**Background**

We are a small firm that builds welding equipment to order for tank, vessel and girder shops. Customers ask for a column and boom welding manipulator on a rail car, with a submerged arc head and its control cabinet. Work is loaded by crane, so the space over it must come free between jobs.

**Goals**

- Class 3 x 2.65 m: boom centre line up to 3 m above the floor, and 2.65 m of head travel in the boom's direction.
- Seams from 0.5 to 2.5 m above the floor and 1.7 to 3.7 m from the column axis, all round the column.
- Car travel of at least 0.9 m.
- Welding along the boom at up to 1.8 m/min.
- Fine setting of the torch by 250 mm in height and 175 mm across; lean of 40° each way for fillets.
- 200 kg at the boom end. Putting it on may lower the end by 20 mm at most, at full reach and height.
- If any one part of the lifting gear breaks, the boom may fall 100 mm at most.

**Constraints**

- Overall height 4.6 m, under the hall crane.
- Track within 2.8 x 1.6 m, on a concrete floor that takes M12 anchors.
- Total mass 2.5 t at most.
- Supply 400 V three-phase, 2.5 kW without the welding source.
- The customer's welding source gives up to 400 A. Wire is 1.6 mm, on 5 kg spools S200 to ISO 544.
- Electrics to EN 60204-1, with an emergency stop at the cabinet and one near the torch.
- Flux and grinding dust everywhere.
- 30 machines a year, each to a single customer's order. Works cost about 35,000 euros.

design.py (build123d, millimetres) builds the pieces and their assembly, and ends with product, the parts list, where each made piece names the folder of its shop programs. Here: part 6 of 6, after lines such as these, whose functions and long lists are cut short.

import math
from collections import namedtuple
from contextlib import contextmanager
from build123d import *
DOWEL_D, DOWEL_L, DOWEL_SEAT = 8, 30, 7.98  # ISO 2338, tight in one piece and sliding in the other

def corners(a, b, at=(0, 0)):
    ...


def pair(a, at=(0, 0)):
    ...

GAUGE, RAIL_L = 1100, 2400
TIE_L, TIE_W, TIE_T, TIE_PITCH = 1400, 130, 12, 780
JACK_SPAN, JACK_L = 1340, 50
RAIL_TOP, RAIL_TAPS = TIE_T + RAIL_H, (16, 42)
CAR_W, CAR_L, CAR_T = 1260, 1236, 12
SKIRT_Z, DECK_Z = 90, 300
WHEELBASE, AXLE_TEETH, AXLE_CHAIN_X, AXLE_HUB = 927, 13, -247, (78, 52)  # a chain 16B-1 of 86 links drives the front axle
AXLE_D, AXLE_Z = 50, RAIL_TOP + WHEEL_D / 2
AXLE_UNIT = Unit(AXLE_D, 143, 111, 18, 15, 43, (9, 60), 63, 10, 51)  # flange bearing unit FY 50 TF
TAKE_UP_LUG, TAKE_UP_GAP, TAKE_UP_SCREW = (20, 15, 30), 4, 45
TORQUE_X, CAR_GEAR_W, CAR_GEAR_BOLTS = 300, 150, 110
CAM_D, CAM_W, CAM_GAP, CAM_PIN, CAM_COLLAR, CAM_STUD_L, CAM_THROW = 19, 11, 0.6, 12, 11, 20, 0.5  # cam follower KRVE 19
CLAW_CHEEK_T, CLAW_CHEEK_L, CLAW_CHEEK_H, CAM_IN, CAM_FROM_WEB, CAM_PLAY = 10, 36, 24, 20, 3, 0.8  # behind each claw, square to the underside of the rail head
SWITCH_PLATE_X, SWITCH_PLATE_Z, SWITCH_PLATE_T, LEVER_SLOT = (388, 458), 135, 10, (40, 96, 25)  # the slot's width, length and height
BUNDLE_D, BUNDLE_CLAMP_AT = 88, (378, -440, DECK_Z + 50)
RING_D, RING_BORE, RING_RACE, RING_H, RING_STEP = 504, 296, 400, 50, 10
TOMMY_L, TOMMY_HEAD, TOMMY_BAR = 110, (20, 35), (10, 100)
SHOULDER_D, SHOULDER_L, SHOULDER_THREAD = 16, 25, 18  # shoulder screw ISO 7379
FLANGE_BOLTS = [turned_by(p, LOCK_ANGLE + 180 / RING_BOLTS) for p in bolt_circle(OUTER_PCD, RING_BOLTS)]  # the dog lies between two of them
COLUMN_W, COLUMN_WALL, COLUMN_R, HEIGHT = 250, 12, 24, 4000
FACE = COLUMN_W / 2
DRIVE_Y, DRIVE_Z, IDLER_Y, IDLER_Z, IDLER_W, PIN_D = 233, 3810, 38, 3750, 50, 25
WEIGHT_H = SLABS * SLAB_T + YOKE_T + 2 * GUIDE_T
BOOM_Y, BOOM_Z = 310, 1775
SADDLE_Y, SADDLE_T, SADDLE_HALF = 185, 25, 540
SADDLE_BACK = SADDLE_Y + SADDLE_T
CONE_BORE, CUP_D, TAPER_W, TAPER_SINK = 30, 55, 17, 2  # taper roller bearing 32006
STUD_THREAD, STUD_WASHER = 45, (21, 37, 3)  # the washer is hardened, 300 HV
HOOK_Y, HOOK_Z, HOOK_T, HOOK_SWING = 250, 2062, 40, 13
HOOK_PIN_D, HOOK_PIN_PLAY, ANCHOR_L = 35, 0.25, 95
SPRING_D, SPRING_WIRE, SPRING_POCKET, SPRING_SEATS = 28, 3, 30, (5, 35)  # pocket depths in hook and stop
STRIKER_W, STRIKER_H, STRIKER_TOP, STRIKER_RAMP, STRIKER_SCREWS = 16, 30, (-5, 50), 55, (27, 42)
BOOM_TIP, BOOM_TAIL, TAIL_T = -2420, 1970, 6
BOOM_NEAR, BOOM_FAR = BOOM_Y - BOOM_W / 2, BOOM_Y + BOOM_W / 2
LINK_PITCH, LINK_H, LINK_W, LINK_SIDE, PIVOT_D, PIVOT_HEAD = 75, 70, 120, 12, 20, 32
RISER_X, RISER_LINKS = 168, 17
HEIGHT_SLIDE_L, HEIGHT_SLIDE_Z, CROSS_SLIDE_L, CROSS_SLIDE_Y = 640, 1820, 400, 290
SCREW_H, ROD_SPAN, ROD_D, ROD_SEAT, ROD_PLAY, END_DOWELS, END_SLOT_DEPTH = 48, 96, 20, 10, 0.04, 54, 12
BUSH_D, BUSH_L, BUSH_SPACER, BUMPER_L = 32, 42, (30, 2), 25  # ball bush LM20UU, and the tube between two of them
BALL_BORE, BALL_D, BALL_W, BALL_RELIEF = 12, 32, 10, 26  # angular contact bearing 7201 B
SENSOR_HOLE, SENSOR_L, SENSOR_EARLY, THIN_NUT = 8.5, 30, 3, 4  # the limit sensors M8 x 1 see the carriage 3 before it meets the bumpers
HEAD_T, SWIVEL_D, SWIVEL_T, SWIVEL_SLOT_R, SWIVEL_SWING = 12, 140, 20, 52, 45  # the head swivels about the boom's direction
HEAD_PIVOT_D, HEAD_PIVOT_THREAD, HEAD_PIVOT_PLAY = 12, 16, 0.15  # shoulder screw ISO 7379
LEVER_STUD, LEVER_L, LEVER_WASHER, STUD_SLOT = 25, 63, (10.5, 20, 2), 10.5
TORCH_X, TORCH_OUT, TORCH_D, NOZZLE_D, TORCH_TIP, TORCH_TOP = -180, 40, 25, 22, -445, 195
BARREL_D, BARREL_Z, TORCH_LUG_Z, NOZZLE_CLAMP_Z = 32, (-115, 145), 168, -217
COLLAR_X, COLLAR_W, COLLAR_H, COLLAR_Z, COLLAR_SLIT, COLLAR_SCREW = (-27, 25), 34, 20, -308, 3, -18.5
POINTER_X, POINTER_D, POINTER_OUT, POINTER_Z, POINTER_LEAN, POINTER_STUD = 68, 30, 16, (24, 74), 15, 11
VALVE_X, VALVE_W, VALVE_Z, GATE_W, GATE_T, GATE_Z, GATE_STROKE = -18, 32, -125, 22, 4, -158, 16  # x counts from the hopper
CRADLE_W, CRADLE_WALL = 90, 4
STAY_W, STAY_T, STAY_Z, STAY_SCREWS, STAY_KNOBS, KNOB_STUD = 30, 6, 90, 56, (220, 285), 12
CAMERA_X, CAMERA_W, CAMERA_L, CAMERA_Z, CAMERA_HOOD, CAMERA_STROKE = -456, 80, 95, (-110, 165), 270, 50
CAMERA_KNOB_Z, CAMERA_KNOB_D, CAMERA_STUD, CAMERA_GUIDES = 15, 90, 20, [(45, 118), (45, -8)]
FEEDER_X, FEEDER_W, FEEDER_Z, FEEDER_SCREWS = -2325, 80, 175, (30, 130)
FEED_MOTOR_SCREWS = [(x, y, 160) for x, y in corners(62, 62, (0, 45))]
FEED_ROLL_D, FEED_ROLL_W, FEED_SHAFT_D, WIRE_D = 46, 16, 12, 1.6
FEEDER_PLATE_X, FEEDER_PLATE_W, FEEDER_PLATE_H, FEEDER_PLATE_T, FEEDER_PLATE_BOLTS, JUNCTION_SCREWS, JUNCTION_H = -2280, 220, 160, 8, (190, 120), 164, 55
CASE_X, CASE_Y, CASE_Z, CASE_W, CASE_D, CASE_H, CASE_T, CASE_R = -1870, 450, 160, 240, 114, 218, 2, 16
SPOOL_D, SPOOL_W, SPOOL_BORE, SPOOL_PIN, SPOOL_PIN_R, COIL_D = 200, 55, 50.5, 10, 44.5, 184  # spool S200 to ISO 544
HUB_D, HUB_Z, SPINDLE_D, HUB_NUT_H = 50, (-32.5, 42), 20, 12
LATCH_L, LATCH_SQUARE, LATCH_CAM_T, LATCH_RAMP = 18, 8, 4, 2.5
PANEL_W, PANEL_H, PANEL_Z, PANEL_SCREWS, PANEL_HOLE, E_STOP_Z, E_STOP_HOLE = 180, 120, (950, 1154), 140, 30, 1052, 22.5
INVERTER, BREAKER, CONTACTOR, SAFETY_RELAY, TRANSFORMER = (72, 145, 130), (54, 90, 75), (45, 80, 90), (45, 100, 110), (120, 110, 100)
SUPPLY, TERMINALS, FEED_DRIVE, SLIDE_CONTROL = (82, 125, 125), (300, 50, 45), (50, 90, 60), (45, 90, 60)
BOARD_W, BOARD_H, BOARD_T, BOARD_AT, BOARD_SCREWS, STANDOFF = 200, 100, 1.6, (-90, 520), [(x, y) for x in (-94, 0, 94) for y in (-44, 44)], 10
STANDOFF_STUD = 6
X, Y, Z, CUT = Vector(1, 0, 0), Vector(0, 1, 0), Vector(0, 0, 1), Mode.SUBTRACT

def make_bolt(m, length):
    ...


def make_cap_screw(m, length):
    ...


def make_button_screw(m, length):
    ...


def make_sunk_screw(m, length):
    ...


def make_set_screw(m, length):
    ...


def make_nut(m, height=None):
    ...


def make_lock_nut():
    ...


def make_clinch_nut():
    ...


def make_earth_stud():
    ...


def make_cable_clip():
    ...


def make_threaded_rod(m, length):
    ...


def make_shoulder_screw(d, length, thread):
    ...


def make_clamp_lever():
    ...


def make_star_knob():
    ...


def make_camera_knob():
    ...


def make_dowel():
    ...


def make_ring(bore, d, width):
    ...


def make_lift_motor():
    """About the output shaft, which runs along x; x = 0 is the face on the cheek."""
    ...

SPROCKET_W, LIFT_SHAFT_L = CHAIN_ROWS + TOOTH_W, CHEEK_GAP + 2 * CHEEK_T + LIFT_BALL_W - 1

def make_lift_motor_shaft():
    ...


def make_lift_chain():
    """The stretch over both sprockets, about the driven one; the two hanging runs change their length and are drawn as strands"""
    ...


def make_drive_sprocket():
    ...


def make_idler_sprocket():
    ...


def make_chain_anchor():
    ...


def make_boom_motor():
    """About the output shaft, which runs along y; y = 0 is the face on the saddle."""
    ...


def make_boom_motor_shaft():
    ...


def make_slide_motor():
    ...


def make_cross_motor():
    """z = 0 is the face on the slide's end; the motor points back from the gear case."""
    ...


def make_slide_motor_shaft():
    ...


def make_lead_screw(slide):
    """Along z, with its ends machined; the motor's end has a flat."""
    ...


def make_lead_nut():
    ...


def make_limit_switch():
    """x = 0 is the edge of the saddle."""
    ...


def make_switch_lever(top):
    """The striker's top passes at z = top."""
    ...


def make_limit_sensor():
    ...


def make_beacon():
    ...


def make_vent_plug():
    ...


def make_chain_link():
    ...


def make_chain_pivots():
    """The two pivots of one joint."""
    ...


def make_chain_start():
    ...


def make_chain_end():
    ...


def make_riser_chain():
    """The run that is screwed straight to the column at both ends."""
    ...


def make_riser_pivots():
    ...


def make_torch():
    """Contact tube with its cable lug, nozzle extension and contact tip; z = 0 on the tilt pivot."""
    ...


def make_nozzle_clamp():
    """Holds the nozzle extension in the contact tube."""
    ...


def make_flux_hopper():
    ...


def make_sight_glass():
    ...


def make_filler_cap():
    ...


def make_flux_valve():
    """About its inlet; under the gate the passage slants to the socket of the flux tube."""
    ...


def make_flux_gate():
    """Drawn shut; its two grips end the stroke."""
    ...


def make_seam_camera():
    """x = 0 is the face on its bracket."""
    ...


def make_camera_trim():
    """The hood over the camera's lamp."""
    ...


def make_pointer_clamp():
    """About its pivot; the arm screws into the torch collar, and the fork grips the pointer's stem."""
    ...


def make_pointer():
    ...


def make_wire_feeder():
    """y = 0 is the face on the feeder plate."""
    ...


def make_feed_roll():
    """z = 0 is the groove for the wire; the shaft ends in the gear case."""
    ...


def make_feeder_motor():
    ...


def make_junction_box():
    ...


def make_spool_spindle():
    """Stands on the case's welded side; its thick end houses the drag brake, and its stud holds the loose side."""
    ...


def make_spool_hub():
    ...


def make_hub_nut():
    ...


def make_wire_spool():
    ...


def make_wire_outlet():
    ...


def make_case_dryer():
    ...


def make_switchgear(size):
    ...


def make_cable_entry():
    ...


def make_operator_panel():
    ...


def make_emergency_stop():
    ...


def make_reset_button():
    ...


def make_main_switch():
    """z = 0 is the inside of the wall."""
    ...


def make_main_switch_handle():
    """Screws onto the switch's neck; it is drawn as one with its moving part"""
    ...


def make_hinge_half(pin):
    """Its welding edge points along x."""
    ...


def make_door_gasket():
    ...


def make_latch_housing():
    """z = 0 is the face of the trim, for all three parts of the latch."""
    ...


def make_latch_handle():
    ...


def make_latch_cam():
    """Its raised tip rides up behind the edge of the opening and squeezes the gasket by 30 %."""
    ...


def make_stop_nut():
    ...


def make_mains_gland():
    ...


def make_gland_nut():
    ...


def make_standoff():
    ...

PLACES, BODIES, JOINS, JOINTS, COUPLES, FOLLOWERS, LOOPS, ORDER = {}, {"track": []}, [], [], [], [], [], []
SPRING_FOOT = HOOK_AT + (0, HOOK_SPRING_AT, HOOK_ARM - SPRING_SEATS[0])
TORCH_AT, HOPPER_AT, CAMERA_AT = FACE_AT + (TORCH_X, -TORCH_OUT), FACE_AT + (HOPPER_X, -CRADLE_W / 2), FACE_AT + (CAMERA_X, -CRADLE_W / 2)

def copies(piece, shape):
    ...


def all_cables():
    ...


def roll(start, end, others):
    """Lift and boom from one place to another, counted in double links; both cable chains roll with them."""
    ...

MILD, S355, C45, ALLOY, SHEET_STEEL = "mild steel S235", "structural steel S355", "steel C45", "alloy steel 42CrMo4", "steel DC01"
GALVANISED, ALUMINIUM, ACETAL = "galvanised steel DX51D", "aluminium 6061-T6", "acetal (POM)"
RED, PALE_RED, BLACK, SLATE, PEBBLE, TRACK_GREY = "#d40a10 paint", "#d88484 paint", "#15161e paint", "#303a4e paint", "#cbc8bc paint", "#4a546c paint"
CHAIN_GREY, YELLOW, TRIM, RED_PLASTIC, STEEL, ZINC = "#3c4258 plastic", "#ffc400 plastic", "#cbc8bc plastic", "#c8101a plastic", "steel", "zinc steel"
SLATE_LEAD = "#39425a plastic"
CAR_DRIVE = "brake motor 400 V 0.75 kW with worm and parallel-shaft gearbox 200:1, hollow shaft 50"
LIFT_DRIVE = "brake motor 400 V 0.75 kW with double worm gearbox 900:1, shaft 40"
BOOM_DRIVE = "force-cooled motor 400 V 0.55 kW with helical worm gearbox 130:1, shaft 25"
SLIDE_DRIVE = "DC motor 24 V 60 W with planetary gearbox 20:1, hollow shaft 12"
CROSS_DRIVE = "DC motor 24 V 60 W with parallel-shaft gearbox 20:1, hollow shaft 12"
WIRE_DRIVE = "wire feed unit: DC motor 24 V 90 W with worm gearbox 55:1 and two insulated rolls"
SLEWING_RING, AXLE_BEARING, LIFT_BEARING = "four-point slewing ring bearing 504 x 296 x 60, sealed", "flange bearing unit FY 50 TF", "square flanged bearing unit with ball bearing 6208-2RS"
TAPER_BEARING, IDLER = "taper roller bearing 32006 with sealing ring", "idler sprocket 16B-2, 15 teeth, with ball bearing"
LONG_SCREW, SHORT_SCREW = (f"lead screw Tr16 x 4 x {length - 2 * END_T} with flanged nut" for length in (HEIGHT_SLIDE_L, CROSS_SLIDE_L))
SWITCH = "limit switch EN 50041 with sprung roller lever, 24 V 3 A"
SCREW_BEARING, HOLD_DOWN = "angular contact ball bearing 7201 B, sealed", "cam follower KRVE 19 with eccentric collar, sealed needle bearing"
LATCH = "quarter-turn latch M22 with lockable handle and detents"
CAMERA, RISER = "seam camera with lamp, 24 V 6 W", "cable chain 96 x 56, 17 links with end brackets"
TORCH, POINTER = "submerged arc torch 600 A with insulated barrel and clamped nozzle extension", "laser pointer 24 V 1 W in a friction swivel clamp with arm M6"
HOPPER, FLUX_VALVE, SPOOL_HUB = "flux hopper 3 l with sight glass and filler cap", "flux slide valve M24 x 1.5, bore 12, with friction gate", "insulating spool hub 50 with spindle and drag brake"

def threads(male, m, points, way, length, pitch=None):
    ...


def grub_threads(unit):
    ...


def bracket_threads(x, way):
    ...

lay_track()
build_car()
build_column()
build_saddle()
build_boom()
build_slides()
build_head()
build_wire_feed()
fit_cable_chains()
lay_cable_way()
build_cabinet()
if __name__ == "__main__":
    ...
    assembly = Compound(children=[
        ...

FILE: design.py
        *copies("Shoulder screw", make_shoulder_screw(SHOULDER_D, SHOULDER_L, SHOULDER_THREAD)),  # Shoulder screw
        *copies("Head pivot", make_shoulder_screw(HEAD_PIVOT_D, HEAD_T + HEAD_PIVOT_PLAY, HEAD_PIVOT_THREAD)),  # Head pivot
        *copies("Clamp lever", make_clamp_lever()),  # Clamp lever
        *copies("Star knob", make_star_knob()),  # Star knob
        *copies("Camera knob", make_camera_knob()),  # Camera knob
        *copies("Dowel", make_dowel()),  # Dowel
        *copies("Cable clip", make_cable_clip()),  # Cable clip
        *copies("Beacon", make_beacon()),  # Beacon
        *copies("Vent plug", make_vent_plug()),  # Vent plug
        *copies("Idler sleeve", make_ring(PIN_D, 40, IDLER_W)),  # Idler sleeve
        *copies("Idler sprocket", make_idler_sprocket()),  # Idler sprocket
        *copies("Lift motor", make_lift_motor()),  # Lift motor
        *copies("Lift motor shaft", make_lift_motor_shaft()),  # Lift motor shaft
        *copies("Drive sprocket", make_drive_sprocket()),  # Drive sprocket
        *copies("Lift chain", make_lift_chain()),  # Lift chain
        *copies("Tie rod", make_threaded_rod(16, WEIGHT_H + 40)),  # Tie rod
        *copies("Chain anchor", make_chain_anchor()),  # Chain anchor
        *copies("Bearing cone", make_ring(CONE_BORE, 42, TAPER_W)),  # Bearing cone
        *copies("Bearing cup", make_ring(42.1, CUP_D, TAPER_W)),  # Bearing cup
        *copies("Limit switch", make_limit_switch()),  # Limit switch
        *copies("Lift switch lever", make_switch_lever(FACE + STRIKER_H - SADDLE_BACK)),  # Lift switch lever
        *copies("Boom switch lever", make_switch_lever(SADDLE_Y + STRIKER_H - BOOM_NEAR)),  # Boom switch lever
        *copies("Car switch lever", make_switch_lever(SWITCH_PLATE_Z - TIE_T - STRIKER_H)),  # Car switch lever
        *copies("Limit sensor", make_limit_sensor()),  # Limit sensor
        *copies("Sensor nut", make_nut(8, THIN_NUT)),  # Sensor nut
        *copies("Boom motor", make_boom_motor()),  # Boom motor
        *copies("Boom motor shaft", make_boom_motor_shaft()),  # Boom motor shaft
        *copies("Ball bearing outer ring", make_ring(20.3, BALL_D, BALL_W)),  # Ball bearing outer ring
        *copies("Ball bearing inner ring", make_ring(BALL_BORE, 20.2, BALL_W)),  # Ball bearing inner ring
        *copies("Ball bush", make_ring(ROD_D + 0.04, BUSH_D, BUSH_L)),  # Ball bush
        *copies("Bumper", make_ring(ROD_D - 0.6, BUSH_D + 4, BUMPER_L)),  # Bumper
        *copies("Height lead nut", make_lead_nut()),  # Height lead nut
        *copies("Height lead screw", make_lead_screw(HEIGHT_SLIDE_L)),  # Height lead screw
        *copies("Cross lead nut", make_lead_nut()),  # Cross lead nut
        *copies("Cross lead screw", make_lead_screw(CROSS_SLIDE_L)),  # Cross lead screw
        *copies("Slide motor", make_slide_motor()),  # Slide motor
        *copies("Slide motor shaft", make_slide_motor_shaft()),  # Slide motor shaft
        *copies("Cross motor", make_cross_motor()),  # Cross motor
        *copies("Cross motor shaft", make_slide_motor_shaft()),  # Cross motor shaft
        *copies("Torch", make_torch()),  # Torch
        *copies("Torch barrel", make_ring(TORCH_D, BARREL_D, BARREL_Z[1] - BARREL_Z[0])),  # Torch barrel
        *copies("Nozzle clamp", make_nozzle_clamp()),  # Nozzle clamp
        *copies("Flux hopper", make_flux_hopper()),  # Flux hopper
        *copies("Sight glass", make_sight_glass()),  # Sight glass
        *copies("Filler cap", make_filler_cap()),  # Filler cap
        *copies("Flux valve", make_flux_valve()),  # Flux valve
        *copies("Flux gate", make_flux_gate()),  # Flux gate
        *copies("Seam camera", make_seam_camera()),  # Seam camera
        *copies("Camera trim", make_camera_trim()),  # Camera trim
        *copies("Pointer", make_pointer()),  # Pointer
        *copies("Pointer clamp", make_pointer_clamp()),  # Pointer clamp
        *copies("Wire feeder", make_wire_feeder()),  # Wire feeder
        *copies("Feeder motor", make_feeder_motor()),  # Feeder motor
        *copies("Feed roll", make_feed_roll()),  # Feed roll
        *copies("Pressure roll", make_feed_roll()),  # Pressure roll
        *copies("Junction box", make_junction_box()),  # Junction box
        *copies("Spool spindle", make_spool_spindle()),  # Spool spindle
        *copies("Spool hub", make_spool_hub()),  # Spool hub
        *copies("Hub nut", make_hub_nut()),  # Hub nut
        *copies("Wire spool", make_wire_spool()),  # Wire spool
        *copies("Wire outlet", make_wire_outlet()),  # Wire outlet
        *copies("Case dryer", make_case_dryer()),  # Case dryer
        *copies("Riser chain", make_riser_chain()),  # Riser chain
        *copies("Riser pivots", make_riser_pivots()),  # Riser pivots
        *copies("Chain start", make_chain_start()),  # Chain start
        *copies("Chain end", make_chain_end()),  # Chain end
        *copies("Chain link", make_chain_link()),  # Chain link
        *copies("Chain pivots", make_chain_pivots()),  # Chain pivots
        *copies("Operator panel", make_operator_panel()),  # Operator panel
        *copies("Emergency stop", make_emergency_stop()),  # Emergency stop
        *copies("Reset button", make_reset_button()),  # Reset button
        *copies("Stop nut", make_stop_nut()),  # Stop nut
        *copies("Main switch", make_main_switch()),  # Main switch
        *copies("Main switch handle", make_main_switch_handle()),  # Main switch handle
        *copies("Hinge pin half", make_hinge_half(pin=True)),  # Hinge pin half
        *copies("Hinge socket half", make_hinge_half(pin=False)),  # Hinge socket half
        *copies("Door gasket", make_door_gasket()),  # Door gasket
        *copies("Latch housing", make_latch_housing()),  # Latch housing
        *copies("Latch handle", make_latch_handle()),  # Latch handle
        *copies("Latch cam", make_latch_cam()),  # Latch cam
        *copies("Inverter", make_switchgear(INVERTER)),  # Inverter
        *copies("Breaker", make_switchgear(BREAKER)),  # Breaker
        *copies("Contactor", make_switchgear(CONTACTOR)),  # Contactor
        *copies("Safety relay", make_switchgear(SAFETY_RELAY)),  # Safety relay
        *copies("Transformer", make_switchgear(TRANSFORMER)),  # Transformer
        *copies("Power supply", make_switchgear(SUPPLY)),  # Power supply
        *copies("Terminal strip", make_switchgear(TERMINALS)),  # Terminal strip
        *copies("Feed controller", make_switchgear(FEED_DRIVE)),  # Feed controller
        *copies("Slide controller", make_switchgear(SLIDE_CONTROL)),  # Slide controller
        *copies("Earth stud", make_earth_stud()),  # Earth stud
        *copies("Cable entry", make_cable_entry()),  # Cable entry
        *copies("Mains gland", make_mains_gland()),  # Mains gland
        *copies("Gland nut", make_gland_nut()),  # Gland nut
        *copies("Standoff", make_standoff()),  # Standoff
        *copies("Washer M8", make_ring(8.4, 16, 1.6)),  # Washer M8
        *copies("Washer M10", make_ring(*LEVER_WASHER)),  # Washer M10
        *copies("Washer M20", make_ring(*STUD_WASHER)),  # Washer M20
        *copies("Nut M12", make_nut(12)),  # Nut M12
        *copies("Nut M16", make_nut(16)),  # Nut M16
        *copies("Lock nut M16", make_lock_nut()),  # Lock nut M16
        *copies("Nut M8", make_nut(8)),  # Nut M8
        *copies("Earth bolt", make_bolt(6, 10)),  # Earth bolt
        *copies("Nut M6", make_nut(6)),  # Nut M6
        *copies("Clinch nut", make_clinch_nut()),  # Clinch nut
        *copies("Bolt M6x12", make_bolt(6, 12)),  # Bolt M6x12
        *copies("Bolt M8x45", make_bolt(8, TAKE_UP_SCREW)),  # Bolt M8x45
        *copies("Bolt M10x25", make_bolt(10, 25)),  # Bolt M10x25
        *copies("Bolt M10x30", make_bolt(10, 30)),  # Bolt M10x30
        *copies("Bolt M12x25", make_bolt(12, 25)),  # Bolt M12x25
        *copies("Bolt M12x30", make_bolt(12, 30)),  # Bolt M12x30
        *copies("Bolt M12x50", make_bolt(12, JACK_L)),  # Bolt M12x50
        *copies("Bolt M16x50", make_bolt(16, 50)),  # Bolt M16x50
        *copies("Bolt M20x80", make_bolt(20, 80)),  # Bolt M20x80
        *copies("Button screw M4x8", make_button_screw(4, 8)),  # Button screw M4x8
        *copies("Button screw M4x10", make_button_screw(4, 10)),  # Button screw M4x10
        *copies("Button screw M4x16", make_button_screw(4, 16)),  # Button screw M4x16
        *copies("Button screw M5x10", make_button_screw(5, 10)),  # Button screw M5x10
        *copies("Button screw M6x12", make_button_screw(6, 12)),  # Button screw M6x12
        *copies("Button screw M6x16", make_button_screw(6, 16)),  # Button screw M6x16
        *copies("Cap screw M3x6", make_cap_screw(3, 6)),  # Cap screw M3x6
        *copies("Cap screw M4x8", make_cap_screw(4, 8)),  # Cap screw M4x8
        *copies("Cap screw M4x10", make_cap_screw(4, 10)),  # Cap screw M4x10
        *copies("Cap screw M5x16", make_cap_screw(5, 16)),  # Cap screw M5x16
        *copies("Cap screw M5x20", make_cap_screw(5, 20)),  # Cap screw M5x20
        *copies("Cap screw M5x40", make_cap_screw(5, 40)),  # Cap screw M5x40
        *copies("Cap screw M6x20", make_cap_screw(6, 20)),  # Cap screw M6x20
        *copies("Cap screw M6x30", make_cap_screw(6, 30)),  # Cap screw M6x30
        *copies("Cap screw M6x40", make_cap_screw(6, 40)),  # Cap screw M6x40
        *copies("Cap screw M8x16", make_cap_screw(8, 16)),  # Cap screw M8x16
        *copies("Cap screw M8x20", make_cap_screw(8, 20)),  # Cap screw M8x20
        *copies("Cap screw M8x40", make_cap_screw(8, 40)),  # Cap screw M8x40
        *copies("Cap screw M8x60", make_cap_screw(8, 60)),  # Cap screw M8x60
        *copies("Cap screw M8x70", make_cap_screw(8, 70)),  # Cap screw M8x70
        *copies("Cap screw M8x90", make_cap_screw(8, 90)),  # Cap screw M8x90
        *copies("Cap screw M10x35", make_cap_screw(10, 35)),  # Cap screw M10x35
        *copies("Cap screw M10x100", make_cap_screw(10, 100)),  # Cap screw M10x100
        *copies("Cap screw M16x55", make_cap_screw(16, 55)),  # Cap screw M16x55
        *copies("Set screw M6x12", make_set_screw(6, 12)),  # Set screw M6x12
        *copies("Set screw M8x16", make_set_screw(8, 16)),  # Set screw M8x16
        *copies("Set screw M10x10", make_set_screw(10, 10)),  # Set screw M10x10
        *copies("Sunk screw M8x40", make_sunk_screw(8, 40)),  # Sunk screw M8x40
    ])

    # Electrics. Mains 3 x 400 V, 10 A: lockable main switch, breaker, main contactor.
    # 400 V after the contactor: one inverter (2.3 A, 3.5 A peak) each for car, lift and boom, with run, direction and speed from the upper panel.
    # Each motor's 7 x 1.5 mm2 cable has three phases, earth, and 230 V for brake or fan from the inverter's relay, and no 24 V; the beacon lies across the lift's brake, and warns while the boom rises or sinks.
    # 24 V AC, 2 A, from the transformer: operator panels, safety relay and contactor coil.
    # The emergency stops on cabinet and boom tip and the contacts of the tail bumper lie in series in both channels of the safety relay. It drops the contactor, takes the inverters' torque off, so that the spring brakes close,
    # and opens the interlock of the welding source; nothing starts again until the reset button is pressed.
    # 24 V DC, 20 A, from the power supply after the contactor, 15.5 A at most: relay board (fuse 2 A), feed controller (4 A), two slide controllers (2.5 A, limited to 5 A, each with its fuse), camera and pointer.
    # Six relays of the board follow the limit switches of car (4 x 0.5 mm2), lift and boom (8 x 0.5 mm2), and each blocks one direction of an inverter; the other two start welding source and wire feed from the lower panel.
    # Each slide's two sensors block one direction of its controller. Slides, sensors, wire feeder, camera, pointer and stop button share one 25 x 1 mm2 cable to the junction box at the boom tip.
    # Cabinet body, back, gear plate, door, car, column and saddle each have an earth lead on a stud or bolt of their own; the boom's ends on a screw of the feeder plate.
    # The cabinet is closed against grinding dust; its 2 m2 of wall give off 150 W at 13 K over the room.
    # Welding current, to 400 A on wire of 1.6 (torch and cables bear 600 A): from the separate power source by two 70 mm2 cables to the torch, and back by its own lead on the work.
    # A lead of 8 x 0.5 mm2 to the source's remote socket carries interlock, start, set value and arc voltage. The axes have no encoders.
    product = {
        "name": "Column and boom welding manipulator on a rail car",
        "yearly": 30,
        "pieces": {
            "Tie": {"folder": "tie", "material": MILD, "finish": TRACK_GREY},
            "Sole plate": {"folder": "sole_plate", "material": MILD, "finish": BLACK},
            "Track stop": {"folder": "track_stop", "material": S355, "finish": BLACK},
            "Floor tray": {"folder": "floor_tray", "material": GALVANISED, "finish": ZINC},
            "Post": {"folder": "post", "material": MILD, "finish": RED},
            "Post plate": {"folder": "post_plate", "material": MILD, "finish": RED},
            "Deck": {"folder": "deck", "material": S355, "finish": RED},
            "Car end plate": {"folder": "car_end_plate", "material": S355, "finish": RED},
            "Chain guard": {"folder": "chain_guard", "material": MILD, "finish": RED},
            "Wear strip": {"folder": "wear_strip", "material": ACETAL, "finish": "white plastic"},
            "Car side plate": {"folder": "car_side_plate", "material": S355, "finish": RED},
            "Bearing plate": {"folder": "bearing_plate", "material": S355, "finish": RED},
            "Take-up lug": {"folder": "take_up_lug", "material": S355, "finish": RED},
            "Cross rib": {"folder": "cross_rib", "material": S355, "finish": RED},
            "Ring rib": {"folder": "ring_rib", "material": S355, "finish": RED},
            "Torque plate": {"folder": "torque_plate", "material": S355, "finish": RED},
            "Torque arm": {"folder": "torque_arm", "material": S355, "finish": RED},
            "Switch plate": {"folder": "switch_plate", "material": MILD, "finish": RED},
            "Claw cover": {"folder": "claw_cover", "material": S355, "finish": RED},
            "Claw cheek": {"folder": "claw_cheek", "material": S355, "finish": RED},
            "Hatch": {"folder": "hatch", "material": MILD, "finish": RED},
            "Wheel": {"folder": "wheel", "material": C45, "finish": STEEL},
            "Axle": {"folder": "axle", "material": ALLOY, "finish": STEEL},
            "Wheel spacer": {"folder": "wheel_spacer", "material": MILD, "finish": STEEL},
            "Wheel washer": {"folder": "wheel_washer", "material": MILD, "finish": ZINC},
            "Large washer": {"folder": "large_washer", "material": MILD, "finish": ZINC},
            "Small washer": {"folder": "small_washer", "material": MILD, "finish": ZINC},
            "Ring seat": {"folder": "ring_seat", "material": S355, "finish": RED},
            "Lock foot": {"folder": "lock_foot", "material": S355, "finish": RED},
            "Lock cheek": {"folder": "lock_cheek", "material": S355, "finish": RED},
            "Lock lever": {"folder": "lock_lever", "material": S355, "finish": RED},
            "Lock pin": {"folder": "lock_pin", "material": ALLOY, "finish": STEEL},
            "Slew dog": {"folder": "slew_dog", "material": S355, "finish": RED},
            "Column flange": {"folder": "column_flange", "material": S355, "finish": RED},
            "Column tube": {"folder": "column_tube", "material": S355, "finish": RED},
            "Column cap": {"folder": "column_cap", "material": S355, "finish": RED},
            "Gusset": {"folder": "gusset", "material": S355, "finish": RED},
            "Lifting lug": {"folder": "lifting_lug", "material": S355, "finish": RED},
            "Column way": {"folder": "column_way", "material": ALLOY, "finish": STEEL},
            "Catch ladder": {"folder": "catch_ladder", "material": S355, "finish": RED},
            "Drive cheek": {"folder": "drive_cheek", "material": S355, "finish": RED},
            "Sprocket guard": {"folder": "sprocket_guard", "material": MILD, "finish": RED},
            "Idler axle": {"folder": "idler_axle", "material": ALLOY, "finish": STEEL},
            "Short idler spacer": {"folder": "short_idler_spacer", "material": MILD, "finish": ZINC},
            "Long idler spacer": {"folder": "long_idler_spacer", "material": MILD, "finish": ZINC},
            "Weight slab": {"folder": "weight_slab", "material": MILD, "finish": BLACK},
            "Weight yoke": {"folder": "weight_yoke", "material": MILD, "finish": BLACK},
            "Weight guide": {"folder": "weight_guide", "material": ACETAL, "finish": "white plastic"},
            "Upper chain holder": {"folder": "upper_chain_holder", "material": MILD, "finish": RED},
            "Lower chain holder": {"folder": "lower_chain_holder", "material": MILD, "finish": RED},
            "Saddle plate": {"folder": "saddle_plate", "material": S355, "finish": RED},
            "Roller guard": {"folder": "roller_guard", "material": MILD, "finish": RED},
            "Wiper": {"folder": "wiper", "material": ACETAL, "finish": "#7d8ea6 plastic"},
            "Oil felt": {"folder": "oil_felt", "material": "felt", "finish": "grey felt"},
            "Guide roller": {"folder": "guide_roller", "material": C45, "finish": STEEL},
            "Roller stud": {"folder": "roller_stud", "material": ALLOY, "finish": STEEL},
            "Eccentric bush": {"folder": "eccentric_bush", "material": ALLOY, "finish": RED},
            "Cone spacer": {"folder": "cone_spacer", "material": S355, "finish": STEEL},
            "Safety hook": {"folder": "safety_hook", "material": ALLOY, "finish": "blackened steel"},
            "Hook pin": {"folder": "hook_pin", "material": ALLOY, "finish": STEEL},
            "Hook lug": {"folder": "hook_lug", "material": S355, "finish": RED},
            "Hook stop": {"folder": "hook_stop", "material": S355, "finish": RED},
            "Hook anvil": {"folder": "hook_anvil", "material": S355, "finish": RED},
            "Crush ring": {"folder": "crush_ring", "material": S355, "finish": ZINC},
            "Hook spring": {"folder": "hook_spring", "material": "spring steel", "finish": STEEL},
            "Pinion": {"folder": "pinion", "material": ALLOY, "finish": STEEL},
            "Drive cover": {"folder": "drive_cover", "material": MILD, "finish": RED},
            "Drive cover roof": {"folder": "drive_cover_roof", "material": MILD, "finish": RED},
            "Cover post": {"folder": "cover_post", "material": MILD, "finish": RED},
            "Boom stop": {"folder": "boom_stop", "material": S355, "finish": RED},
            "Lift stop": {"folder": "lift_stop", "material": S355, "finish": RED},
            "Striker": {"folder": "striker", "material": S355, "finish": RED},
            "Cable bridge": {"folder": "cable_bridge", "material": S355, "finish": ZINC},
            "Bridge front plate": {"folder": "bridge_front_plate", "material": MILD, "finish": ZINC},
            "Bridge rear plate": {"folder": "bridge_rear_plate", "material": MILD, "finish": ZINC},
            "Boom tube": {"folder": "boom_tube", "material": S355, "finish": RED},
            "Boom way": {"folder": "boom_way", "material": ALLOY, "finish": STEEL},
            "Boom tip plate": {"folder": "boom_tip_plate", "material": S355, "finish": RED},
            "Boom tail plate": {"folder": "boom_tail_plate", "material": MILD, "finish": RED},
            "Rack": {"folder": "rack", "material": C45, "finish": RED},
            "Boom tray": {"folder": "boom_tray", "material": MILD, "finish": RED},
            "Feeder plate": {"folder": "feeder_plate", "material": S355, "finish": RED},
            "Case shelf": {"folder": "case_shelf", "material": MILD, "finish": RED},
            "Case hood": {"folder": "case_hood", "material": MILD, "finish": RED},
            "Case side": {"folder": "case_side", "material": MILD, "finish": RED},
            "Case handle": {"folder": "case_handle", "material": MILD, "finish": RED},
            "Height slide base": {"folder": "height_slide_base", "material": ALUMINIUM, "finish": RED},
            "Cross slide base": {"folder": "cross_slide_base", "material": ALUMINIUM, "finish": RED},
            "Slide end": {"folder": "slide_end", "material": ALUMINIUM, "finish": RED},
            "Slide foot": {"folder": "slide_foot", "material": ALUMINIUM, "finish": RED},
            "Height slide rod": {"folder": "height_slide_rod", "material": "hardened shaft steel", "finish": "chrome"},
            "Cross slide rod": {"folder": "cross_slide_rod", "material": "hardened shaft steel", "finish": "chrome"},
            "Carriage": {"folder": "carriage", "material": ALUMINIUM, "finish": "aluminium"},
            "Bush spacer": {"folder": "bush_spacer", "material": MILD, "finish": ZINC},

            "Height slide cover": {"folder": "height_slide_cover", "material": MILD, "finish": RED},
            "Cross slide cover": {"folder": "cross_slide_cover", "material": MILD, "finish": RED},
            "Height sensor cover": {"folder": "height_sensor_cover", "material": MILD, "finish": RED},
            "Cross sensor cover": {"folder": "cross_sensor_cover", "material": MILD, "finish": RED},
            "Height table": {"folder": "height_table", "material": MILD, "finish": SLATE},
            "Table toe": {"folder": "table_toe", "material": MILD, "finish": SLATE},
            "Swivel base": {"folder": "swivel_base", "material": MILD, "finish": RED},
            "Head foot": {"folder": "head_foot", "material": MILD, "finish": RED},
            "Head ear": {"folder": "head_ear", "material": MILD, "finish": RED},
            "Head plate": {"folder": "head_plate", "material": MILD, "finish": RED},
            "Hopper cradle": {"folder": "hopper_cradle", "material": MILD, "finish": RED},
            "Hopper stay": {"folder": "hopper_stay", "material": MILD, "finish": TRACK_GREY},
            "Camera bracket": {"folder": "camera_bracket", "material": MILD, "finish": SLATE},
            "Head brace": {"folder": "head_brace", "material": MILD, "finish": BLACK},
            "Torch clamp": {"folder": "torch_clamp", "material": "phenolic laminate", "finish": RED_PLASTIC},
            "Torch collar": {"folder": "torch_collar", "material": "phenolic laminate", "finish": RED_PLASTIC},
            "Cross bar": {"folder": "cross_bar", "material": "phenolic laminate", "finish": "#30343c plastic"},
            "Flux tube": {"folder": "flux_tube", "material": "stainless steel 304", "finish": STEEL},
            "Plinth rail": {"folder": "plinth_rail", "material": MILD, "finish": RED},
            "Plinth side": {"folder": "plinth_side", "material": MILD, "finish": RED},
            "Plinth foot": {"folder": "plinth_foot", "material": MILD, "finish": RED},
            "Cabinet shell": {"folder": "cabinet_shell", "material": SHEET_STEEL, "finish": PEBBLE},
            "Cabinet floor": {"folder": "cabinet_floor", "material": SHEET_STEEL, "finish": PEBBLE},
            "Cabinet roof": {"folder": "cabinet_roof", "material": SHEET_STEEL, "finish": PEBBLE},
            "Cabinet door": {"folder": "cabinet_door", "material": SHEET_STEEL, "finish": SLATE},
            "Door trim": {"folder": "door_trim", "material": "ABS", "finish": TRIM},
            "Latch trim": {"folder": "latch_trim", "material": "ABS", "finish": TRIM},
            "Door trim cap": {"folder": "door_trim_cap", "material": "ABS", "finish": TRIM},
            "Cabinet grip": {"folder": "cabinet_grip", "material": ALUMINIUM, "finish": "aluminium"},
            "Bezel": {"folder": "bezel", "material": "ABS", "finish": RED_PLASTIC},
            "Fascia": {"folder": "fascia", "material": SHEET_STEEL, "finish": BLACK},
            "Cabinet back": {"folder": "cabinet_back", "material": MILD, "finish": PEBBLE},
            "Gear plate": {"folder": "gear_plate", "material": GALVANISED, "finish": ZINC},
            "Gear bar": {"folder": "gear_bar", "material": MILD, "finish": PEBBLE},
            "Relay board": {"folder": "relay_board", "material": "FR4", "finish": "green plastic"},
            "Rail": {"bought": "rolled crane rail A45 DIN 536, 2400 long, ends tapped M10", "material": "steel", "finish": BLACK, "grams": 53000,
                     "threads": [t for end in (-1, 1) for t in threads(False, 10, [(0, end * RAIL_L / 2, z) for z in RAIL_TAPS], Y * -end, 20)]},
            "Rail clip": {"bought": "forged rail clip for A45, bolt M10", "material": "steel", "finish": ZINC, "grams": 165},
            "Buffer": {"bought": "rubber buffer 50 x 40 with stud M10", "material": "rubber", "finish": "black rubber", "grams": 150, "threads": threads(True, 10, [(0, 0, 0)], -Z, 18)},
            "Slew buffer": {"bought": "rubber buffer 40 x 32 with stud M8", "material": "rubber", "finish": RED_PLASTIC, "grams": 70, "threads": threads(True, 8, [(0, 0, 0)], -Z, 13)},
            "Lock pad": {"bought": "resin-bonded brake lining 26 x 25 x 4", "material": "bakelite", "finish": "dark grey plastic", "grams": 5},
            "Tommy screw": {"bought": "tommy screw M12 x 110 with thrust point", "material": "steel", "finish": RED, "grams": 225, "threads": threads(True, 12, [Z * 10], Z, TOMMY_L - 10)},
            "Weight buffer": {"bought": "cellular crane buffer 200 x 100 with stud M12", "material": "rubber", "finish": "black rubber", "grams": 2200, "threads": threads(True, 12, [(0, 0, 0)], -Z, 35)},
            "Tail bumper": {"bought": "pressure-sensitive safety bumper 261 x 260 x 120, L-shaped, on a back plate, 2 NC, 24 V", "material": "foam", "finish": "black rubber", "grams": 2500},
            "Torque bush": {"bought": "bonded torque arm bush 16 x 40 x 36, elastomer between two steel sleeves", "material": "steel", "finish": "blackened steel", "grams": 130},
            "Hold-down stud": {"bought": HOLD_DOWN, "material": "bearing steel", "finish": STEEL, "grams": 18, "threads": threads(True, 8, [Z * -CLAW_CHEEK_T], -Z, CAM_STUD_L - CLAW_CHEEK_T)},
            "Hold-down roller": {"bought": HOLD_DOWN, "material": "bearing steel", "finish": STEEL, "grams": 14},
            "Grommet": {"bought": "rubber grommet for a hole of 40", "material": "rubber", "finish": "black rubber", "grams": 12},
            "Sleeve clamp": {"bought": "cushioned cable clamp 88 with stud M10", "material": "steel", "finish": BLACK, "grams": 190, "threads": threads(True, 10, [Z * (DECK_Z - BUNDLE_CLAMP_AT[2])], -Z, CAR_T)},
            "Key": {"bought": "parallel key DIN 6885 A 14 x 9 x 56", "material": "steel", "finish": STEEL, "grams": 52},
            "Axle bearing housing": {"bought": AXLE_BEARING, "material": "cast iron", "finish": RED, "grams": 1900},
            "Axle bearing insert": {"bought": AXLE_BEARING, "material": "steel", "finish": STEEL, "grams": 550, "threads": grub_threads(AXLE_UNIT)},
            "Lift bearing housing": {"bought": LIFT_BEARING, "material": "steel", "finish": RED, "grams": 1170},
            "Lift bearing insert": {"bought": LIFT_BEARING, "material": "steel", "finish": STEEL, "grams": 120},
            "Axle sprocket": {"bought": "sprocket 16B-1, 13 teeth, hardened, bore 50 with keyway", "material": "steel", "finish": STEEL, "grams": 1600, "threads": threads(False, 8, [(-AXLE_D / 2, 0, AXLE_HUB[1] - 20)], -X, (AXLE_HUB[0] - AXLE_D) / 2)},
            "Axle chain": {"bought": "roller chain 16B-1, 86 links", "material": "steel", "finish": "blackened steel", "grams": 4800},
            "Car motor": {"bought": CAR_DRIVE, "material": "cast iron", "finish": BLACK, "grams": 36900, "threads": threads(False, 10, [(0, *p) for p in corners(CAR_GEAR_BOLTS, CAR_GEAR_BOLTS)], -X, 18)},
            "Car motor shaft": {"bought": CAR_DRIVE, "material": "steel", "finish": STEEL, "grams": 2050},
            "Slewing inner ring": {"bought": SLEWING_RING, "material": "steel", "finish": STEEL, "grams": 20000},
            "Slewing outer ring": {"bought": SLEWING_RING, "material": "steel", "finish": RED, "grams": 27000, "threads": threads(False, 16, FLANGE_BOLTS, Z, RING_H)},
            "Shoulder screw": {"bought": "shoulder screw ISO 7379 16 x 25", "material": "steel", "finish": "blackened steel", "grams": 88, "threads": threads(True, 12, [(0, 0, 0)], -Z, SHOULDER_THREAD)},
            "Head pivot": {"bought": "shoulder screw ISO 7379 12 x 12", "material": "steel", "finish": "blackened steel", "grams": 36, "threads": threads(True, 10, [(0, 0, 0)], -Z, HEAD_PIVOT_THREAD)},
            "Clamp lever": {"bought": "adjustable clamp lever 63 with stud M10 x 25", "material": "steel", "finish": BLACK, "grams": 130, "threads": threads(True, 10, [(0, 0, 0)], -Z, LEVER_STUD)},
            "Star knob": {"bought": "star knob DIN 6336 32 with steel stud M6 x 12", "material": "steel", "finish": SLATE_LEAD, "grams": 18, "threads": threads(True, 6, [(0, 0, 0)], -Z, KNOB_STUD)},
            "Camera knob": {"bought": "fluted hand knob 90 with steel hub and stud M10 x 20", "material": "steel", "finish": RED_PLASTIC, "grams": 280, "threads": threads(True, 10, [(0, 0, 0)], -Z, CAMERA_STUD)},
            "Dowel": {"bought": f"ISO2338 {DOWEL_D}x{DOWEL_L}"},
            "Cable clip": {"bought": "cushioned cable clip 12", "material": "steel", "finish": RED, "grams": 9},
            "Beacon": {"bought": "LED signal beacon 230 V 2 W, class II, with stud M16", "material": "PC", "finish": "#e0b4ac plastic", "grams": 120, "threads": threads(True, 16, [(0, 0, 0)], -Z, 20)},
            "Vent plug": {"bought": "vent plug M16", "material": "steel", "finish": RED, "grams": 110, "threads": threads(True, 16, [(0, 0, 0)], -Z, 12)},
            "Idler sleeve": {"bought": IDLER, "material": "steel", "finish": STEEL, "grams": 300},
            "Idler sprocket": {"bought": IDLER, "material": "steel", "finish": STEEL, "grams": 3000},
            "Lift motor": {"bought": LIFT_DRIVE, "material": "aluminium", "finish": RED, "grams": 33000},
            "Lift motor shaft": {"bought": LIFT_DRIVE, "material": "steel", "finish": STEEL, "grams": 3300, "threads": threads(False, 12, [X * LIFT_SHAFT_L], -X, 24)},
            "Drive sprocket": {"bought": "duplex sprocket 16B-2, 19 teeth, hardened, bore 40 with keyway", "material": "steel", "finish": STEEL, "grams": 5500},
            "Lift chain": {"bought": "roller chain 16B-2, 119 links, 106 kN", "material": "steel", "finish": "blackened steel", "grams": 2250},  # the mass of the stretch on the sprockets; the hanging runs weigh 14 kg more
            "Tie rod": {"bought": f"ROD M16x{WEIGHT_H + 40}"},
            "Chain anchor": {"bought": "chain anchor bolt M16 for 16B-2", "material": "steel", "finish": ZINC, "grams": 700, "threads": threads(True, 16, [(0, 0, 0)], -Z, ANCHOR_L)},
            "Bearing cone": {"bought": TAPER_BEARING, "material": "steel", "finish": STEEL, "grams": 105},
            "Bearing cup": {"bought": TAPER_BEARING, "material": "steel", "finish": STEEL, "grams": 65},
            "Limit switch": {"bought": SWITCH, "material": "zinc", "finish": "grey paint", "grams": 220},
            "Lift switch lever": {"bought": SWITCH, "material": "steel", "finish": STEEL, "grams": 70},
            "Boom switch lever": {"bought": SWITCH, "material": "steel", "finish": STEEL, "grams": 60},
            "Car switch lever": {"bought": SWITCH, "material": "steel", "finish": STEEL, "grams": 75},
            "Limit sensor": {"bought": "inductive sensor M8 x 1, all metals, 2 mm, NC, 24 V 0.2 W", "material": "brass", "finish": "chrome", "grams": 12, "threads": threads(True, 8, [(0, 0, 0)], Z, SENSOR_L, 1)},
            "Sensor nut": {"bought": "ISO4035 M8x1"},
            "Boom motor": {"bought": BOOM_DRIVE, "material": "aluminium", "finish": SLATE, "grams": 17800},
            "Boom motor shaft": {"bought": BOOM_DRIVE, "material": "steel", "finish": STEEL, "grams": 1200},
            "Ball bearing outer ring": {"bought": SCREW_BEARING, "material": "bearing steel", "finish": STEEL, "grams": 24},
            "Ball bearing inner ring": {"bought": SCREW_BEARING, "material": "bearing steel", "finish": STEEL, "grams": 12},
            "Ball bush": {"bought": "linear ball bush LM20UU", "material": "steel", "finish": STEEL, "grams": 90},
            "Bumper": {"bought": "rubber bumper ring 20 x 36 x 25", "material": "rubber", "finish": "black rubber", "grams": 20},
            "Height lead nut": {"bought": LONG_SCREW, "material": "bronze", "finish": "bronze", "grams": 210},
            "Height lead screw": {"bought": LONG_SCREW, "material": "steel", "finish": STEEL, "grams": 850},
            "Cross lead nut": {"bought": SHORT_SCREW, "material": "bronze", "finish": "bronze", "grams": 210},
            "Cross lead screw": {"bought": SHORT_SCREW, "material": "steel", "finish": STEEL, "grams": 500},
            "Slide motor": {"bought": SLIDE_DRIVE, "material": "aluminium", "finish": PALE_RED, "grams": 2300},
            "Slide motor shaft": {"bought": SLIDE_DRIVE, "material": "steel", "finish": STEEL, "grams": 50},
            "Cross motor": {"bought": CROSS_DRIVE, "material": "aluminium", "finish": SLATE, "grams": 2600},
            "Cross motor shaft": {"bought": CROSS_DRIVE, "material": "steel", "finish": STEEL, "grams": 50},
            "Torch": {"bought": TORCH, "material": "copper", "finish": "#8a8480 paint", "grams": 2300},
            "Torch barrel": {"bought": TORCH, "material": "phenolic laminate", "finish": RED_PLASTIC, "grams": 110},
            "Nozzle clamp": {"bought": TORCH, "material": "steel", "finish": RED, "grams": 80},
            "Flux hopper": {"bought": HOPPER, "material": "steel", "finish": RED, "grams": 2200, "threads": threads(False, 6, [(0, -CRADLE_W / 2, z) for z in STAY_KNOBS], Y, 6.5) + threads(False, 24, [(VALVE_X, 0, VALVE_Z)], Z, 10, 1.5)},
            "Sight glass": {"bought": HOPPER, "material": "glass", "finish": "#7c8898 plastic", "grams": 25},
            "Filler cap": {"bought": HOPPER, "material": "aluminium", "finish": "aluminium", "grams": 90},
            "Flux valve": {"bought": FLUX_VALVE, "material": "aluminium", "finish": SLATE, "grams": 130, "threads": threads(True, 24, [Z * VALVE_Z], Z, 10, 1.5)},
            "Flux gate": {"bought": FLUX_VALVE, "material": "aluminium", "finish": RED, "grams": 120},
            "Seam camera": {"bought": CAMERA, "material": "aluminium", "finish": SLATE, "grams": 2200, "threads": threads(False, 10, [Z * CAMERA_KNOB_Z], X, 20) + threads(False, 6, [(x, -CAMERA_W / 2, z) for x, z in CAMERA_GUIDES], Y, 22)},
            "Camera trim": {"bought": CAMERA, "material": "aluminium", "finish": RED, "grams": 350},
            "Pointer": {"bought": POINTER, "material": "aluminium", "finish": "#1c5cc0 paint", "grams": 100},
            "Pointer clamp": {"bought": POINTER, "material": "steel", "finish": RED, "grams": 60, "threads": threads(True, 6, [X * (COLLAR_X[1] - POINTER_X)], -X, POINTER_STUD)},
            "Wire feeder": {"bought": WIRE_DRIVE, "material": "aluminium", "finish": SLATE, "grams": 2300, "threads": threads(False, 8, [(0, 0, z) for z in FEEDER_SCREWS], Y, 16) + threads(False, 5, FEED_MOTOR_SCREWS, -Z, 13)},
            "Feeder motor": {"bought": WIRE_DRIVE, "material": "aluminium", "finish": PALE_RED, "grams": 2600},
            "Feed roll": {"bought": WIRE_DRIVE, "material": "bearing steel", "finish": STEEL, "grams": 280},
            "Pressure roll": {"bought": WIRE_DRIVE, "material": "bearing steel", "finish": STEEL, "grams": 280},
            "Junction box": {"bought": "junction box IP65 with four keyed sockets", "material": "aluminium", "finish": SLATE, "grams": 1100, "threads": threads(False, 22, [Z * JUNCTION_H], -Z, 18, 1.5)},
            "Spool spindle": {"bought": SPOOL_HUB, "material": "steel", "finish": ZINC, "grams": 550, "threads": threads(False, 12, [Z * -CASE_D / 2], Z, 26) + threads(True, 12, [Z * CASE_D / 2], Z, 16)},
            "Spool hub": {"bought": SPOOL_HUB, "material": "PA6", "finish": "black plastic", "grams": 180, "threads": threads(True, HUB_D, [Z * HUB_Z[1]], -Z, 20, 3)},
            "Hub nut": {"bought": "spool hub nut M50 x 3", "material": "PA6", "finish": "black plastic", "grams": 30, "threads": threads(False, HUB_D, [(0, 0, 0)], Z, HUB_NUT_H, 3)},
            "Wire spool": {"bought": "spool S200 with 5 kg of welding wire 1.6", "material": "steel", "finish": "copper", "grams": 5250},
            "Wire outlet": {"bought": "insulating liner bush M12", "material": "PA6", "finish": "black plastic", "grams": 9, "threads": threads(True, 12, [(0, 0, 0)], -Z, 16)},
            "Case dryer": {"bought": "desiccant cartridge M12", "material": "aluminium", "finish": RED, "grams": 250, "threads": threads(True, 12, [(0, 0, 0)], -Z, 16)},
            "Riser chain": {"bought": RISER, "material": "PA6-GF30", "finish": CHAIN_GREY, "grams": 3400, "threads": bracket_threads(0, -1) + bracket_threads(RISER_LINKS * LINK_PITCH, 1)},
            "Riser pivots": {"bought": RISER, "material": "PA6", "finish": YELLOW, "grams": 200},
            "Chain start": {"bought": "cable chain end bracket with tongues, 96 x 56", "material": "PA6-GF30", "finish": CHAIN_GREY, "grams": 250, "threads": bracket_threads(0, -1)},
            "Chain end": {"bought": "cable chain end bracket with forks, 96 x 56", "material": "PA6-GF30", "finish": CHAIN_GREY, "grams": 250, "threads": bracket_threads(0, 1)},
            "Chain link": {"bought": "cable chain link 96 x 56, pitch 75", "material": "PA6-GF30", "finish": CHAIN_GREY, "grams": 170},
            "Chain pivots": {"bought": "pair of pivots for a cable chain link", "material": "PA6", "finish": YELLOW, "grams": 11},
            "Operator panel": {"bought": "operator panel 24 V 3 W with display, speed knob and keys", "material": "ABS V0", "finish": "#14449a plastic", "grams": 400, "threads": threads(False, 4, pair(PANEL_SCREWS), Z, 9)},
            "Emergency stop": {"bought": "emergency stop switch 22 mm, 2 NC", "material": "PA6", "finish": "red plastic", "grams": 70, "threads": threads(True, 22, [(0, 0, 0)], -Z, 18, 1.5)},
            "Reset button": {"bought": "push button switch 22 mm, 1 NO", "material": "PA6", "finish": "white plastic", "grams": 45, "threads": threads(True, 22, [(0, 0, 0)], -Z, 18, 1.5)},
            "Stop nut": {"bought": "lock nut M22 x 1.5", "material": "PA6", "finish": "black plastic", "grams": 4, "threads": threads(False, 22, [(0, 0, 0)], Z, 6, 1.5)},
            "Main switch": {"bought": "main switch 3 x 400 V 25 A with shrouded terminals and earth terminal", "material": "PA6 V0", "finish": "dark grey plastic", "grams": 190, "threads": threads(True, 22, [(0, 0, 0)], Z, 12, 1.5)},
            "Main switch handle": {"bought": "rotary handle M22 for three padlocks", "material": "PA6", "finish": "red plastic", "grams": 60, "threads": threads(False, 22, [(0, 0, 0)], Z, 12, 1.5)},
            "Hinge pin half": {"bought": "pin half of a weld-on lift-off hinge 12 x 80", "material": "mild steel", "finish": PEBBLE, "grams": 40},
            "Hinge socket half": {"bought": "socket half of a weld-on lift-off hinge 12 x 80", "material": "mild steel", "finish": PEBBLE, "grams": 32},
            "Door gasket": {"bought": "self-adhesive EPDM foam gasket 12 x 5", "material": "foam", "finish": "black rubber", "grams": 20},
            "Latch housing": {"bought": LATCH, "material": "zinc", "finish": "grey paint", "grams": 150, "threads": threads(True, 22, [(0, 0, 0)], -Z, LATCH_L - 1, 1.5)},
            "Latch handle": {"bought": LATCH, "material": "zinc", "finish": "grey paint", "grams": 170, "threads": threads(False, 6, [Z * (0.5 - LATCH_L - LATCH_CAM_T)], Z, 14)},
            "Latch cam": {"bought": "latch cam 40 with ramp, for a square of 8", "material": "steel", "finish": ZINC, "grams": 35},
            "Inverter": {"bought": "inverter 3 x 400 V, 2.3 A, with brake relay", "material": "PC-ABS V0", "finish": "dark grey plastic", "grams": 1100},
            "Breaker": {"bought": "circuit breaker 3 x 400 V 10 A", "material": "PC-ABS V0", "finish": "light grey plastic", "grams": 380},
            "Contactor": {"bought": "main contactor 3 x 400 V 12 A, coil 24 V", "material": "PC-ABS V0", "finish": "light grey plastic", "grams": 350},
            "Safety relay": {"bought": "two-channel safety relay 24 V with monitored reset, 4 NO", "material": "PC-ABS V0", "finish": YELLOW, "grams": 300},
            "Transformer": {"bought": "control transformer 400 V to 230 V and 24 V, 250 VA, fused", "material": "steel", "finish": "dark grey paint", "grams": 4200},
            "Power supply": {"bought": "power supply 24 V DC 20 A", "material": "aluminium", "finish": "aluminium", "grams": 1300},
            "Terminal strip": {"bought": "two-tier terminal strip, 100 ways, with earth terminals", "material": "PA6 V0", "finish": "light grey plastic", "grams": 800},
            "Feed controller": {"bought": "speed controller for a DC motor, 24 V 8 A", "material": "PC-ABS V0", "finish": "light grey plastic", "grams": 200},
            "Slide controller": {"bought": "reversing speed controller, 24 V DC, fused, with 5 A current limit and two limit inputs", "material": "PC-ABS V0", "finish": "light grey plastic", "grams": 180},
            "Earth stud": {"bought": "earth weld stud M6 x 12", "material": "steel", "finish": "copper", "grams": 3, "threads": threads(True, 6, [(0, 0, 1)], Z, 11)},
            "Cable entry": {"bought": "cable entry frame with eight grommets and strain relief", "material": "PA6", "finish": "black plastic", "grams": 120},
            "Mains gland": {"bought": "cable gland M25", "material": "PA6", "finish": "black plastic", "grams": 20, "threads": threads(True, 25, [(0, 0, 0)], -Z, 10, 1.5)},
            "Gland nut": {"bought": "lock nut M25 x 1.5", "material": "PA6", "finish": "black plastic", "grams": 4, "threads": threads(False, 25, [(0, 0, 0)], Z, 6, 1.5)},
            "Standoff": {"bought": "hexagon spacer M3 x 10, male and female", "material": "brass", "finish": "brass", "grams": 2, "threads": threads(True, 3, [(0, 0, 0)], -Z, STANDOFF_STUD) + threads(False, 3, [(0, 0, STANDOFF)], -Z, 6)},
            "Washer M8": {"bought": "ISO7089 M8"},
            "Washer M10": {"bought": "ISO7089 M10"},
            "Washer M20": {"bought": "ISO7089 M20", "finish": RED},
            "Nut M12": {"bought": "ISO4032 M12"},
            "Nut M16": {"bought": "ISO4032 M16"},
            "Lock nut M16": {"bought": "ISO7040 M16"},
            "Nut M8": {"bought": "ISO4032 M8"},
            "Earth bolt": {"bought": "ISO4017 M6x10"},
            "Nut M6": {"bought": "ISO4032 M6"},
            "Clinch nut": {"bought": "CLINCH M4"},
            "Bolt M6x12": {"bought": "ISO4017 M6x12"},
            "Bolt M8x45": {"bought": "ISO4017 M8x45"},
            "Bolt M10x25": {"bought": "ISO4017 M10x25", "finish": RED},
            "Bolt M10x30": {"bought": "ISO4017 M10x30"},
            "Bolt M12x25": {"bought": "ISO4017 M12x25"},
            "Bolt M12x30": {"bought": "ISO4017 M12x30"},
            "Bolt M12x50": {"bought": "ISO4017 M12x50"},
            "Bolt M16x50": {"bought": "ISO4017 M16x50", "finish": RED},
            "Bolt M20x80": {"bought": "ISO4017 M20x80", "finish": RED},
            "Button screw M4x8": {"bought": "ISO7380 M4x8"},
            "Button screw M4x10": {"bought": "ISO7380 M4x10"},
            "Button screw M4x16": {"bought": "ISO7380 M4x16"},
            "Button screw M5x10": {"bought": "ISO7380 M5x10"},
            "Button screw M6x12": {"bought": "ISO7380 M6x12", "finish": RED},
            "Button screw M6x16": {"bought": "ISO7380 M6x16"},
            "Cap screw M3x6": {"bought": "ISO4762 M3x6"},
            "Cap screw M4x8": {"bought": "ISO4762 M4x8"},
            "Cap screw M4x10": {"bought": "ISO4762 M4x10"},
            "Cap screw M5x16": {"bought": "ISO4762 M5x16"},
            "Cap screw M5x20": {"bought": "ISO4762 M5x20"},
            "Cap screw M5x40": {"bought": "ISO4762 M5x40"},
            "Cap screw M6x20": {"bought": "ISO4762 M6x20"},
            "Cap screw M6x30": {"bought": "ISO4762 M6x30"},
            "Cap screw M6x40": {"bought": "ISO4762 M6x40"},
            "Cap screw M8x16": {"bought": "ISO4762 M8x16"},
            "Cap screw M8x20": {"bought": "ISO4762 M8x20"},
            "Cap screw M8x40": {"bought": "ISO4762 M8x40"},
            "Cap screw M8x60": {"bought": "ISO4762 M8x60"},
            "Cap screw M8x70": {"bought": "ISO4762 M8x70"},
            "Cap screw M8x90": {"bought": "ISO4762 M8x90"},
            "Cap screw M10x35": {"bought": "ISO4762 M10x35"},
            "Cap screw M10x100": {"bought": "ISO4762 M10x100"},
            "Cap screw M16x55": {"bought": "ISO4762 M16x55"},
            "Set screw M6x12": {"bought": "ISO4026 M6x12"},
            "Set screw M8x16": {"bought": "ISO4026 M8x16"},
            "Set screw M10x10": {"bought": "ISO4026 M10x10"},
            "Sunk screw M8x40": {"bought": "ISO10642 M8x40"},
        },
        "bodies": BODIES,
        "joins": JOINS,
        "joints": JOINTS,
        "loops": LOOPS,
        "couples": COUPLES,
        "followers": FOLLOWERS,
        "stops": [{"joint": "safety hook", "at": 0, "between": ["Safety hook-1", "Hook stop-1"]}, {"joint": "safety hook", "at": -HOOK_SWING, "between": ["Safety hook-1", "Crush ring-1"]},
                  *[{"joint": "slew", "at": end, "between": ["Slew dog-1", "Shoulder screw-2"]} for end in (-180, 180)]],  # a buffer on the lock pushes the dog against this screw
        "springs": [{"copy": "Hook spring-1", "from": ["saddle", list(SPRING_FOOT + Z * sum(SPRING_SEATS))], "to": ["safety hook", list(SPRING_FOOT)]}],
        "drives": [
            {"joint": "travel", "by": ["Car motor-1", "Car motor shaft-1"], "rated": 6000, "peak": 9000, "speed": 75, "brake": True},  # 600 N m on four wheels of 200, which slip from about 3200 N
            {"joint": "lift", "by": ["Lift motor-1", "Lift motor shaft-1"], "rated": 7900, "peak": 11800, "speed": 12.5, "brake": True},  # 610 N m on a sprocket of 154
            {"joint": "boom", "by": ["Boom motor-1", "Boom motor shaft-1"], "rated": 5600, "peak": 8400, "speed": 33},  # 170 N m on a pinion of 60
            {"joint": "height slide", "by": ["Slide motor-1", "Slide motor shaft-1"], "rated": 1400, "peak": 2800, "speed": 10},  # 2.5 N m on a self-locking Tr16 x 4
            {"joint": "cross slide", "by": ["Cross motor-1", "Cross motor shaft-1"], "rated": 1400, "peak": 2800, "speed": 10},
            {"joint": "wire feed", "by": ["Wire feeder-1", "Feed roll-1"], "rated": 7.5, "peak": 15, "speed": 330},  # 8 m of wire a minute
        ],
        "tools": [{"on": "Boom tip plate-1", "at": [BOOM_TIP, BOOM_Y, BOOM_Z], "payload_kg": 200}, {"on": "Torch-1", "at": list(TORCH_AT + Z * TORCH_TIP), "payload_kg": 5}],  # the boom's rating; the slides carry only the head and its flux
        "cables": all_cables(),
        "order": ORDER,
        "show": [
            {"move": {"slew lock": 360}, "seconds": 0.3},
            *roll((0, 0), (6, 3), {"slew": (0, 35), "travel": (0, -400), "height slide": (0, 200)}),  # up, in and round to the work
            {"move": {"slew lock": 0, "head swivel clamp": 180, "head tilt clamp": 180}, "seconds": 0.3},
            *roll((6, 3), (-2, 3), {"travel": (-400, 350), "head swivel": (0, 30), "head tilt": (0, -8)}),  # down to the seam; the torch is set for a fillet
            {"move": {"head swivel clamp": 0, "head tilt clamp": 0, "height slide": -50, "cross slide": 60, "flux gate": GATE_STROKE}, "seconds": 0.6},
            *roll((-2, 3), (-2, -6), {"cross slide": (60, -50), "wire feed": (0, 1440), "wire spool": (0, 1440 * FEED_ROLL_D / COIL_D)}),  # a long seam, outward behind the flux
            {"move": {"flux gate": 0, "height slide": 0, "cross slide": 0, "slew lock": 360, "head swivel clamp": 180, "head tilt clamp": 180}, "seconds": 0.4},
            *roll((-2, -6), (0, 0), {"slew": (35, 0), "travel": (350, 0), "head swivel": (30, 0), "head tilt": (-8, 0)}),
            {"move": {"slew lock": 0, "head swivel clamp": 0, "head tilt clamp": 0}, "seconds": 0.2},
        ],
        "stands": False,
        "mounted": [name for name in BODIES["track"] if name.rpartition("-")[0] in ("Tie", "Sole plate", "Floor tray", "Plinth foot")] + ["Post plate-1"],  # the site's anchors are left out
        "carries": [{"on": ["Boom tip plate-1"], "newtons": 2000}],
        "spec": {"grams": 2240000, "size": [None, None, HEIGHT + 115], "volts": 400, "watts": 2500},
    }
